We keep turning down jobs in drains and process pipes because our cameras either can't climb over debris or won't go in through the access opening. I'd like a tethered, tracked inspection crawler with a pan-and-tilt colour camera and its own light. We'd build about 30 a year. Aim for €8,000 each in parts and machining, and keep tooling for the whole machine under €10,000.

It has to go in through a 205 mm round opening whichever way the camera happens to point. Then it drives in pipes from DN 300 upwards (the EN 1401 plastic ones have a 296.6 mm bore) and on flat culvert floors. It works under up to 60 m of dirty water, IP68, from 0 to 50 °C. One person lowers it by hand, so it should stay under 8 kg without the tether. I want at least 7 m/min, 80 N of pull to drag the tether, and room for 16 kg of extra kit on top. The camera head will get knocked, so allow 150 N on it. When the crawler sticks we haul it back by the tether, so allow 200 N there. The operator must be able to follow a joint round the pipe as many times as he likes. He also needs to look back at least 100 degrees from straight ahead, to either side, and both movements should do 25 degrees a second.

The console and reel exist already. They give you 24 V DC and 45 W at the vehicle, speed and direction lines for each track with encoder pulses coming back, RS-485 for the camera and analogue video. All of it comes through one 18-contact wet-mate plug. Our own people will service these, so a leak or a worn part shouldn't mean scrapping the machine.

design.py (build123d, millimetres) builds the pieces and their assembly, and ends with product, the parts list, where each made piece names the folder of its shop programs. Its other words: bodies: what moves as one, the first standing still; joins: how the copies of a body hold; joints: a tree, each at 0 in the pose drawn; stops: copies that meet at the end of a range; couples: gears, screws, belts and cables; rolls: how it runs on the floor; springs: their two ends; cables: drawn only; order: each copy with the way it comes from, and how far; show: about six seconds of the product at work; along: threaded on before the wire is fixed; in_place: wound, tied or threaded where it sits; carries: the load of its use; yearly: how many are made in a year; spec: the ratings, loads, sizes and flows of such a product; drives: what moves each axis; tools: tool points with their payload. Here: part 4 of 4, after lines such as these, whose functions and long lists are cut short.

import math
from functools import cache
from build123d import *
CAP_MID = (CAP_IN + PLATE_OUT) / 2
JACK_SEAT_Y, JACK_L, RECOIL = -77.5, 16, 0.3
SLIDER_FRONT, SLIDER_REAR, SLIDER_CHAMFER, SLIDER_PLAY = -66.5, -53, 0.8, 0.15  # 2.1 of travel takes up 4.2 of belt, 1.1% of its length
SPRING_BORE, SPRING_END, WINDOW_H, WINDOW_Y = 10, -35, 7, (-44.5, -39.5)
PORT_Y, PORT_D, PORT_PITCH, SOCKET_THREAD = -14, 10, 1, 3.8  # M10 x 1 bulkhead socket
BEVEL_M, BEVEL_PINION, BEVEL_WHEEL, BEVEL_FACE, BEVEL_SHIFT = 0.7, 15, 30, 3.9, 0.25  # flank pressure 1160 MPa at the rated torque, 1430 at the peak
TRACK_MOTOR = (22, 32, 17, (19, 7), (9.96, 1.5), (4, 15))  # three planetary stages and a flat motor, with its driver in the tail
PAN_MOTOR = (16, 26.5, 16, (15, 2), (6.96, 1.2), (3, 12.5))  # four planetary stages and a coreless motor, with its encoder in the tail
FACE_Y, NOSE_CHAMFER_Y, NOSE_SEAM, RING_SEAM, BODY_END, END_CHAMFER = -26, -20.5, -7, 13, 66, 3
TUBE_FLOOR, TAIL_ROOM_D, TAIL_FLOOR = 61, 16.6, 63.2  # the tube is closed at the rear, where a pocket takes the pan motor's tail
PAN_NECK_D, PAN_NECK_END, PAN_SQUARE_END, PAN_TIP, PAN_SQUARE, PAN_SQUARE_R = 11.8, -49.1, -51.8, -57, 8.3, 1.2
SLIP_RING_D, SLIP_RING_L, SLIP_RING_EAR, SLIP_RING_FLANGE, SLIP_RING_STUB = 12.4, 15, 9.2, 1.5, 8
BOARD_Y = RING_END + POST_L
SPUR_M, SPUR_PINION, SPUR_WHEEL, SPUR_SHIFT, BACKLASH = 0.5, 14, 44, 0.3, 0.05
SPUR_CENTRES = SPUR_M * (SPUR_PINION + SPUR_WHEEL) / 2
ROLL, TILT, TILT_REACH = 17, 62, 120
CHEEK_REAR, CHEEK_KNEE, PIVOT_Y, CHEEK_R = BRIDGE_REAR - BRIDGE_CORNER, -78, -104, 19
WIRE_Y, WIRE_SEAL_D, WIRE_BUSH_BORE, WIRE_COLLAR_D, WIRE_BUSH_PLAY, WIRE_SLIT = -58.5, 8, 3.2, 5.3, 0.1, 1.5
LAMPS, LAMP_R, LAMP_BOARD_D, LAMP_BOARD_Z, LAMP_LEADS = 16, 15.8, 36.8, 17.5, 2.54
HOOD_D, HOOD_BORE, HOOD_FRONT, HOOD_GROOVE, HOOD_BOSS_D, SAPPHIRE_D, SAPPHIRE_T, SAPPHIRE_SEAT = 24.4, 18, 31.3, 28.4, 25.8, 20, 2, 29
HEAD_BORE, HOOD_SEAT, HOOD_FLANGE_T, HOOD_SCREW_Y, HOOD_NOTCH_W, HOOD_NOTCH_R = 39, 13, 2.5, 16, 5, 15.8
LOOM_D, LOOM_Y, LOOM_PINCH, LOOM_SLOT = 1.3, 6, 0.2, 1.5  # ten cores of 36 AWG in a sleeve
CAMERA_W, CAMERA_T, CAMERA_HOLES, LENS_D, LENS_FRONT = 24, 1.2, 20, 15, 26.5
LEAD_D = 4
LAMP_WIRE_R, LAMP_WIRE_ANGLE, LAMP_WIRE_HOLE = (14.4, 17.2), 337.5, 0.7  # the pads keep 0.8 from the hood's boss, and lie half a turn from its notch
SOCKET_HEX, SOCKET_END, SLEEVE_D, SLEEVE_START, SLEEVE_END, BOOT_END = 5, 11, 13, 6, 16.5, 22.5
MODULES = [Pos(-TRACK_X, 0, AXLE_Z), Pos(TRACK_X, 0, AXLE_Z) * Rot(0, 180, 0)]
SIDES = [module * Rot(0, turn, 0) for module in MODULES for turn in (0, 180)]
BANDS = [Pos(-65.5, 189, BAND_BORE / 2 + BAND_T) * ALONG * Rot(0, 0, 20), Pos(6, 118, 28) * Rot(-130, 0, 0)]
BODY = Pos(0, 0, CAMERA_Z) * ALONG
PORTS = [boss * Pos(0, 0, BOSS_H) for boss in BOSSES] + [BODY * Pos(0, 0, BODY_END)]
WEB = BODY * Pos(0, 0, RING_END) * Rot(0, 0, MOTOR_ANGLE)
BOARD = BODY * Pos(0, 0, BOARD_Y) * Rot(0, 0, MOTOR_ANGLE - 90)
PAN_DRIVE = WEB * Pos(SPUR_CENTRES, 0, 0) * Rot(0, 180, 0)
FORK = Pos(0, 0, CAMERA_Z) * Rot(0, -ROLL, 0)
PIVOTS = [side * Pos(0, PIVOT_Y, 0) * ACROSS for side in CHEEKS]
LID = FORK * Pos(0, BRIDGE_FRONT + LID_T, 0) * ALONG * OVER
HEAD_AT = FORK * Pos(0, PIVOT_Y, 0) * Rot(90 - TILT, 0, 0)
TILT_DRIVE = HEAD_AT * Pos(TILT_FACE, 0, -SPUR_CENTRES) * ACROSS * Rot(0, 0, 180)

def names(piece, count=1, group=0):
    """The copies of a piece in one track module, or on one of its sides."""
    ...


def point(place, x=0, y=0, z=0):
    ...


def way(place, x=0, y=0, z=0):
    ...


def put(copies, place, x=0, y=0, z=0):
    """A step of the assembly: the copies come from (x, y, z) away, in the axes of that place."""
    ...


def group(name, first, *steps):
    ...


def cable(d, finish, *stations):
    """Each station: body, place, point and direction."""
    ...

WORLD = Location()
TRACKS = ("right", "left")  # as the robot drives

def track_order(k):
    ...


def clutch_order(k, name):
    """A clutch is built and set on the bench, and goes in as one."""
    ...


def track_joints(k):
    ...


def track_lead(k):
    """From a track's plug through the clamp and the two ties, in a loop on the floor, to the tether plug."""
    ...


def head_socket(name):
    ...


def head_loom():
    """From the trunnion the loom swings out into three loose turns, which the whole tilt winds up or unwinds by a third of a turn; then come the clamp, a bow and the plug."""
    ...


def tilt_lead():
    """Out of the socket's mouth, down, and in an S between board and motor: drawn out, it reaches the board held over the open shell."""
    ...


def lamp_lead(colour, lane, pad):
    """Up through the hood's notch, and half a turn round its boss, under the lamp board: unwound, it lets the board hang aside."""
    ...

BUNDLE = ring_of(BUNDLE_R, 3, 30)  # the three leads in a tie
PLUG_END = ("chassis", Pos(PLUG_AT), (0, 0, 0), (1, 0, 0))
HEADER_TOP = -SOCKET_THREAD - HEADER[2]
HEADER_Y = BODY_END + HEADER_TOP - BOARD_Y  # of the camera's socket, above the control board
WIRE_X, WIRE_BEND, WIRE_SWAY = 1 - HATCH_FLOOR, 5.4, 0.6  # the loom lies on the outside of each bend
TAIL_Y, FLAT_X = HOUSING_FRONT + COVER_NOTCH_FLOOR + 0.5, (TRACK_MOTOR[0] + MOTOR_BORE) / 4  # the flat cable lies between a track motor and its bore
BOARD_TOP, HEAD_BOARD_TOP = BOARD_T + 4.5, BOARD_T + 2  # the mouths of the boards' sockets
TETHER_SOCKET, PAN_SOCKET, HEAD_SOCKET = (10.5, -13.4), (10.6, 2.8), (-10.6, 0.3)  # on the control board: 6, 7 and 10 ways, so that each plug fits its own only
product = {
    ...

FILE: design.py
    "joins": [
        *[[eye, "Deck-1", "weld"] for eye in names("Tow eye", 2)],
        *[[f"Lip seal-{n}", f"Seal carrier-{n}", "press"] for n in range(1, 5)], *[[f"Idler bush-{n + 1}", f"Idler-{n // 2 + 1}", "press"] for n in range(4)],
        *[[f"Track belt-{n}", f"Cord ply-{n}", "overmould"] for n in (1, 2)], *[[f"Pinion needle bearing-{n}", f"Track housing-{n}", "press"] for n in (1, 2)],
        *[[pin, f"Track housing-{k + 1}", "press"] for k in (0, 1) for pin in names("Plate dowel", 4, k)], *[[pin, "Fork bridge-1", "press"] for pin in names("Cheek dowel", 4)],
        *[[pin, plate, "press"] for n, plate in enumerate(("Inner plate-1", "Right outer plate-1", "Inner plate-2", "Left outer plate-1")) for pin in names("Cap dowel", 2, n)],
        ["Tilt stop pin-1", "Gear cheek-1", "press"], ["Lamp board key-1", "Lens hood-1", "press"],
        *[[seal, "Head shell-1", "press"] for seal in names("Tilt seal", 2)],
        # Retaining compound, which lets go with heat
        *[[bush, seat, "glue"] for bush, seat in zip(names("Pinion bush", 3), ("Gear ring-1", "Gear ring-1", "Tilt bracket-1"))],
        ["Clutch hub-1", "Pan shaft-1", "glue"], ["Tilt encoder magnet-1", "Gear trunnion-1", "glue"],
        ["Slip ring rotor-1", "Pan shaft-1", "glue"],  # a soft dab of silicone, which drives it and lets go for service
        ["Lens window-1", "Lens hood-1", "glue"],  # epoxy, which is also its seal; the water presses it onto its ledge
        *[[led, "Lamp board-1", "solder"] for led in names("LED", LAMPS)],
    ],
    "joints": [
        *track_joints(0), *track_joints(1),
        {"name": "pan", "type": "hinge", "on": "chassis", "moves": "fork", "at": point(FORK, y=FACE_Y), "axis": [0, 1, 0]},
        {"name": "pan motor", "type": "hinge", "on": "chassis", "moves": "pan pinion", "at": point(PAN_DRIVE), "axis": [0, 1, 0]},
        {"name": "tilt", "type": "hinge", "on": "fork", "moves": "head", "at": point(HEAD_AT), "axis": way(FORK, x=-1), "range": [-TILT_REACH - TILT, TILT_REACH - TILT]},
        {"name": "tilt motor", "type": "hinge", "on": "head", "moves": "tilt pinion", "at": point(TILT_DRIVE), "axis": way(FORK, x=-1)},
    ],
    "stops": [
        # The belt carries the springs, and the heads of the tension screws stop the recoil.
        *[{"joint": f"{track} recoil", "at": at, "between": [f"{first}-{n}", f"{second}-{k + 1}"]}
          for k, track in enumerate(TRACKS) for at, first, n, second in ((0, "Idler", k + 1, "Track belt"), (RECOIL, "Tension screw with thread lock", 2 * k + 1, "End cap"))],
        *[{"joint": "tilt", "at": side * TILT_REACH - TILT, "between": ["Head shell-1", "Tilt stop pin-1"]} for side in (-1, 1)],
    ],
    "couples": [
        *[{"follows": f"{track} motor", "drive": f"{track} track", "ratio": sign * BEVEL_WHEEL / BEVEL_PINION, "between": [f"Bevel pinion-{k + 1}", f"Bevel wheel-{k + 1}"]}
          for k, (track, sign) in enumerate(zip(TRACKS, (1, -1)))],
        *[{"follows": f"{track} idler", "drive": f"{track} track", "between": [f"Idler-{k + 1}", sprocket], "belt": f"Track belt-{k + 1}"}
          for k, track in enumerate(TRACKS) for sprocket in names("Sprocket", 2, k)],
        {"follows": "pan motor", "drive": "pan", "ratio": -SPUR_WHEEL / SPUR_PINION, "between": ["Spur pinion-1", "Spur wheel-1"]},
        {"follows": "tilt motor", "drive": "tilt", "ratio": SPUR_WHEEL / SPUR_PINION, "between": ["Spur pinion-2", "Spur wheel-2"]},
    ],
    "springs": [{"copy": f"Tension spring-{n + 1}", "from": ["chassis", point(side, CAP_MID, SPRING_END)], "to": [f"{TRACKS[n // 2]} sliders", point(side, CAP_MID, SLIDER_REAR)]}
                for n, side in enumerate(SIDES)],
    # The tracks are fixed upright: the robot passes through a bore of 205, and drives on flat floors and in pipes from about 300 up.
    "rolls": {"along": [0, -1, 0], "wheels": [[f"{track} track", f"Sprocket-{2 * k + 1}"] for k, track in enumerate(TRACKS)]},  # it is the belts round them that meet the floor

    # Tracks: 14 mN m x 83 x 2 x 0.7 = 1.6 N m. The current limit allows that at 48 rpm, so 7.3 m/min; a lighter load runs at 52 rpm, so 7.9 m/min. After seals, bushes and belts the two pull 100 N, where the floor grips that much.
    # Pan 1163:1 and tilt 1194:1 turn at 30 degrees a second. Their gearheads give 0.21 and 0.11 N m at the rated torque, and their clutches set the peak.
    # At 60 m the pan's O-rings take 0.15 N m running and 0.3 to break out; the tilt's PTFE seals take 0.08 and 0.12.
    "drives": [
        *[{"joint": f"{track} track", "by": [f"Track gearmotor-{k + 1}", f"Track gearmotor shaft-{k + 1}"], "rated": 1.6, "peak": 2.4, "speed": 288} for k, track in enumerate(TRACKS)],
        {"joint": "pan", "by": ["Pan gearmotor-1", "Pan gearmotor shaft-1"], "rated": 0.6, "peak": 0.8, "speed": 30},
        {"joint": "tilt", "by": ["Tilt gearmotor-1", "Tilt gearmotor shaft-1"], "rated": 0.3, "peak": 0.5, "speed": 30},
    ],
    "tools": [{"on": "Lens window-1", "at": point(HEAD_AT, z=SAPPHIRE_SEAT + SAPPHIRE_T), "payload_kg": 0}],
    # Rails. The surface console, with its latching stop button, is left out; the button cuts every rail at the tether.
    #   Track 24 V, 0.65 A at most (the limit set in the motor's own driver) each: tether plug, the track's lead, plug and socket, flat cable, gearmotor. Four more cores carry speed, direction, A and B.
    #   Camera 24 V, 0.4 A: tether plug, camera lead, J1, fuse and reverse diode of the control board. The lead also carries RS-485 and video.
    #   15 V, 0.5 A from U1: bridge U5 to the pan motor (J2, 0.15 A peak); bridge U6 to the tilt motor (80% duty, 0.14 A peak), camera (0.07 A) and lamps (Q1, 0.07 A), by J3, the slip ring and the head board.
    #   3.3 V, 0.03 A from U2: controller U3, line driver U4, accelerometer U7, pan encoder (J2), and by J3 the head board's Hall sensor and accelerometer; the three sensors answer on I2C.
    # No axis is homed, and both are read beyond their clutches. The Hall sensor reads the tilt from the trunnion's magnet in any pose. The pan is the head's roll against gravity less the chassis' roll,
    # which U7 reads; the pan encoder counts between readings, and in upright shafts.
    # There are no brakes: gearing and seals hold pan and tilt, and the tracks up to a slope of about 30 degrees; beyond that the tether holds the robot.
    "cables": [
        track_lead(0), track_lead(1),
        # Flat cables, 6 ways, 7 wide and 90 long; their slack lies folded beside the header, and is not drawn
        *[cable(0.4, "grey plastic", ("chassis", module, (TRACK_MOTOR[3][0] / 2, TAIL_Y, 0), (1, 0, 0)), ("chassis", module, (FLAT_X - 1.3, TAIL_Y, 0), (1, 0, 0)),
                ("chassis", module, (FLAT_X, TAIL_Y + 1.3, 0), (0, 1, 0)), ("chassis", module, (FLAT_X, PORT_Y - 2.5, 0), (0, 1, 0)),
                ("chassis", port, (0, 0, HEADER_TOP), (0, 0, 1))) for module, port in zip(MODULES, PORTS)],
        cable(LEAD_D, "black rubber", ("chassis", PORTS[2], (0, 0, BOOT_END), (0, 0, 1)), ("chassis", WORLD, (4, 110, 62), (0.1, 0, -1)), ("chassis", BANDS[1], (*BUNDLE[2], 0), (0, 0, 1)),
              ("chassis", WORLD, (-22, 132, 14), (-1, 0.4, -0.1)), ("chassis", WORLD, (-43, 172, 13), (0, 1, 0)), PLUG_END),
        # A lead with a plug at each end, and a loop that lets it be plugged in before the tube slides over the board
        cable(1.5, "black plastic", ("chassis", BOARD, (*TETHER_SOCKET, BOARD_TOP), (0, 0, 1)), ("chassis", BOARD, (2, -15, HEADER_Y - 1), (-1, 0, 0)), ("chassis", BOARD, (-7, -15, HEADER_Y - 1), (-1, 0, 0)),
              ("chassis", BOARD, (-12.5, -10.3, HEADER_Y + 1.2), (0, 1, 0.45)), ("chassis", BOARD, (-7, -5.6, HEADER_Y + 3.5), (1, 0, 0)), ("chassis", BOARD, (6, -5.6, HEADER_Y + 3.5), (1, 0, 0)),
              ("chassis", BOARD, (11.5, -3.5, HEADER_Y - 1), (0, 0.5, -1)), ("chassis", BOARD, (5.5, -0.5, HEADER_Y - 5.5), (-1, 0.15, 0)), ("chassis", PORTS[2], (0, 0, HEADER_TOP), (0, 0, 1))),
        cable(1, "grey plastic", ("chassis", BOARD, (*PAN_SOCKET, BOARD_TOP), (0, 0, 1)), ("chassis", BOARD, (11.5, 4.5, HEADER_Y - 2), (0, 0.3, 1)),
              ("chassis", BOARD * Pos(0, SPUR_CENTRES) * Rot(0, 0, -45), (PAN_MOTOR[0] / 2 - 0.1, 0, TUBE_FLOOR - BOARD_Y - 2), (-1, 0, 0))),
        cable(LOOM_D, "grey plastic", ("chassis", BOARD, (*HEAD_SOCKET, BOARD_TOP), (0, 0, 1)), ("chassis", BOARD, (HEAD_SOCKET[0] / 2, HEAD_SOCKET[1] / 2, BOARD_TOP + 6.5), (1, -0.1, 0)),
              ("chassis", BOARD, (0, 0, BOARD_TOP), (0, 0, -1)), ("chassis", WEB, (0, 0, SLIP_RING_L), (0, 0, -1))),
        cable(LOOM_D, "grey plastic", ("fork", WEB, (0, 0, -SLIP_RING_STUB), (0, 0, -1)), ("fork", FORK, (0, PAN_TIP + 1.3, 0), (0, -1, 0)), ("fork", FORK, (-4.5, PAN_TIP - 3.2, 0), (-1, 0, 0)),
              ("fork", FORK, (WIRE_X + WIRE_BEND, WIRE_Y + WIRE_SWAY, 0), (-1, 0, 0)), ("fork", FORK, (WIRE_X, WIRE_Y + WIRE_SWAY - WIRE_BEND, 0), (0, -1, 0)),
              ("fork", FORK, (WIRE_X, PIVOT_Y - WIRE_SWAY + WIRE_BEND, 0), (0, -1, 0)), ("fork", FORK, (WIRE_X + WIRE_BEND, PIVOT_Y - WIRE_SWAY, 0), (1, 0, 0)), *head_loom()),
        tilt_lead(),
        # The camera's lead lies in a loop, long enough to be plugged in with the hood held beside the shell.
        cable(1, "grey plastic", head_socket("camera"), ("head", HEAD_AT, (-3.5, -7, 3.6), (0, -1, 0.1)), ("head", HEAD_AT, (1, -11, 5.5), (1, 0, 0.4)), ("head", HEAD_AT, (6, -5.5, 8), (0, 1, 0)),
              ("head", HEAD_AT, (6, 5.5, 8), (0, 1, 0)), ("head", HEAD_AT, (1, 11, 6.8), (-1, 0, -0.2)), ("head", HEAD_AT, (-4, 6.8, 6), (0, -1, 0)), ("head", HEAD_AT, (-4, 3, HOOD_SEAT - CAMERA_T - 2), (0, 0, 1))),
        lamp_lead("red", LAMP_R, LAMP_WIRE_R[0]), lamp_lead("black", LAMP_WIRE_R[1], LAMP_WIRE_R[1]),
    ],
    # O-rings and gears go in greased, and screws with a medium thread lock, but for those next to the acrylic window. Cables are laid in as each room is closed
    "order": [
        track_order(0), track_order(1),
        group("nose", ["Nose-1"], put(names("Pan O-ring", 2), BODY, z=-12), put("Body O-ring-1", BODY, z=8), put(["Pan bearing outer-1", "Pan bearing inner-1"], BODY, z=24),
              put("Pan shaft-1", BODY, z=60), put(["Pan bearing outer-2", "Pan bearing inner-2"], BODY, z=25), put("Bearing retainer-1", BODY, z=20), put(names("Retainer screw", 3), BODY, z=12),
              clutch_order(0, "pan clutch"), put("@pan clutch", BODY, z=15), put("Test plug-1", BODY, z=-10)),
        group("body", ["Gear ring-1"], put("Body O-ring-2", BODY, z=8),
              put("Pinion bush-1", BODY, z=-20), put("Spur pinion-1", BODY, z=-20), put("Pinion bush-2", BODY, z=-15),
              put(["Pan gearmotor-1", "Pan gearmotor shaft-1"], BODY, z=15), put(names("Pan motor screw", 2), BODY, z=-30),
              put("@nose", BODY, z=-25), put(names("Nose seal screw", 3), BODY, z=-35), put(["Slip ring-1", "Slip ring rotor-1"], BODY, z=45), put(names("Slip ring screw", 2), BODY, z=40),
              put(names("Board post", 2), BODY, z=45), put("Control board-1", BODY, z=20), put(names("Board screw", 2), BODY, z=20),
              group("tube", ["Body tube-1"], group("camera socket", ["Bulkhead socket-3"], put("Socket O-ring-3", BODY, z=-12)), put("@camera socket", BODY, z=14)),
              put("@tube", BODY, z=52), put(names("Rear seal screw", 3), BODY, z=55), put("Neck O-ring-1", BODY, z=-15),
              group("bridge", ["Fork bridge-1"], put(names("Cheek dowel", 2), FORK, x=10), put(names("Cheek dowel", 2, 1), FORK, x=-10), put("Cheek O-ring-1", FORK, x=-6)),
              # The slip ring's loom comes out of the shaft, and is drawn plug first through the bridge's wire hole before the lid goes on.
              put("@bridge", FORK, y=-20), put("Pan nut with thread lock-1", FORK, y=-20), put("Wire bush-1", FORK, x=-12),
              group("lid", ["Bridge lid-1"], put("Lid O-ring-1", LID, z=-6)), put("@lid", LID, z=10), put(names("Lid screw", 3), LID, z=10),
              group("head", ["Head shell-1"], *[put([f"Tilt bearing outer-{n + 1}", f"Tilt bearing inner-{n + 1}"], PIVOTS[n], z=12) for n in (0, 1)],
                    group("tilt drive", ["Tilt gearmotor-1", "Tilt gearmotor shaft-1"], put("Tilt bracket-1", TILT_DRIVE, z=22), put(names("Tilt motor screw", 2), TILT_DRIVE, z=12),
                          put("Spur pinion-2", TILT_DRIVE, z=12), put("Pinion bush-3", TILT_DRIVE, z=8)),
                    put("@tilt drive", HEAD_AT, z=45), put(names("Bracket screw", 2), HEAD_AT, z=35),
                    clutch_order(1, "tilt clutch"), put("@tilt clutch", HEAD_AT, z=35),
                    group("gear trunnion", ["Gear trunnion-1"], put("Tilt encoder magnet-1", PIVOTS[0], z=-6)), put("@gear trunnion", PIVOTS[0], z=22),
                    group("wire trunnion", ["Wire trunnion-1"], put("Trunnion O-ring-1", PIVOTS[1], z=5)), put("@wire trunnion", PIVOTS[1], z=12),
                    # The tilt motor's lead is plugged in under the head board before the board goes in.
                    *[put(f"{piece}-{n + 1}", PIVOTS[n], z=8) for n in (0, 1) for piece in ("Tilt seal", "Tilt wiper")], put("Head board-1", HEAD_AT, z=30), put("Head board screw-1", HEAD_AT, z=35)),
              group("gear cheek", ["Gear cheek-1"], put("Tilt stop pin-1", FORK, x=-8)), put("@gear cheek", FORK, x=10), put(names("Cheek screw", 4), FORK, x=15),
              put("@head", FORK, x=-10), put(names("Trunnion screw", 2), FORK, x=15),
              # The loom goes on through both holes of the loose wire cheek and the trunnion, and is coiled, clamped and plugged into the head board while the head is still open.
              put("Wire bush-2", PIVOTS[1], z=12), put("Wire cheek-1", FORK, x=-10), put(names("Cheek screw", 4, 1), FORK, x=-15),
              put(names("Trunnion screw", 2, 1), FORK, x=-15), put("Channel gasket-1", FORK, x=-8), put("Channel cover-1", FORK, x=-8), put(names("Channel screw", 6), FORK, x=-12),
              put("Loom clamp-1", HEAD_AT, z=30), put("Loom clamp screw with thread lock-1", HEAD_AT, z=35),
              # The leads of lamps and camera are plugged in before the hood goes in. The lamps' lead lies in its notch, and their board hangs aside until the hood's screws are driven.
              group("hood", ["Lens hood-1"], put("Lamp board key-1", HEAD_AT, z=10), put("Lens window-1", HEAD_AT, z=6), put("Camera-1", HEAD_AT, z=-20), put(names("Camera screw", 4), HEAD_AT, z=-10)),
              put("@hood", HEAD_AT, z=20), put(names("Hood screw", 2), HEAD_AT, z=28),
              group("lamps", ["Lamp board-1"], put(names("LED", LAMPS), HEAD_AT, z=6)), put("@lamps", HEAD_AT, z=22), put("Lamp board keeper-1", HEAD_AT, z=15), put("Hood O-ring-1", HEAD_AT, z=8),
              group("window", ["Lamp window-1"], put("Window O-ring-1", HEAD_AT, z=-5)), put("@window", HEAD_AT, z=18), put("Bezel-1", HEAD_AT, z=15), put(names("Bezel screw", 4), HEAD_AT, z=18)),
        {"put": ["Deck-1"]}, put(names("Tow eye", 2), WORLD, z=12), put(["@right track"], WORLD, z=-20), put(["@left track"], WORLD, z=-20),
        put(names("Deck washer", 4), WORLD, z=15), put(names("Deck screw", 4), WORLD, z=20),
        put("Saddle-1", WORLD, z=20), put("@body", WORLD, z=50), put(names("Saddle screw", 2), WORLD, z=-25), put("Chock-1", WORLD, x=25, z=8),
        group("chock bolt", ["Chock bolt-1"], put("Chock nut-1", WORLD, z=-25)), put("@chock bolt", WORLD, z=30),
        *[put(f"Lead plug-{n + 1}", place, z=7) for n, place in enumerate(PORTS)], put("Lead clamp-1", WORLD, z=-10), put(names("Clamp screw with thread lock", 2), WORLD, z=-15),
        put("Tether plug-1", WORLD, z=20), {"put": names("Cable tie", 2), "in_place": "tied"},
    ],
    "show": [
        {"move": {"tilt": -TILT, "pan": ROLL}, "seconds": 1}, {"light": True, "seconds": 0.3}, {"move": {"roll": 200}, "seconds": 2, "steady": True},
        {"move": {"tilt": 80 - TILT}, "seconds": 1}, {"move": {"pan": ROLL + 360}, "seconds": 2.5}, {"move": {"tilt": -110 - TILT}, "seconds": 1.2},
    ],
    "carries": [{"on": ["Deck-1"], "newtons": 160}],
    # The tether is left out beyond its plug; its strength member pulls on the tow eyes by a bridle, and not on the leads
    # The load on the head is a knock; with the weight of fork and head it puts 1270 N on the front pan bearing, whose static rating is 2250,
    # 43 MPa in the pan shaft, and 50 MPa on its taper, which is drawn up to 55.
    "spec": {"grams": 7200, "volts": 24, "watts": 45, "ip": 68, "depth_m": 60, "celsius": [0, 50], "use": "vehicle, wet",
             "loads": [{"on": "Head shell-1", "newtons": 150, "way": [0, 0, -1], "at": point(HEAD_AT)}, {"on": "Tow eye-1", "newtons": 200, "way": [0, 1, 0]}]},
}
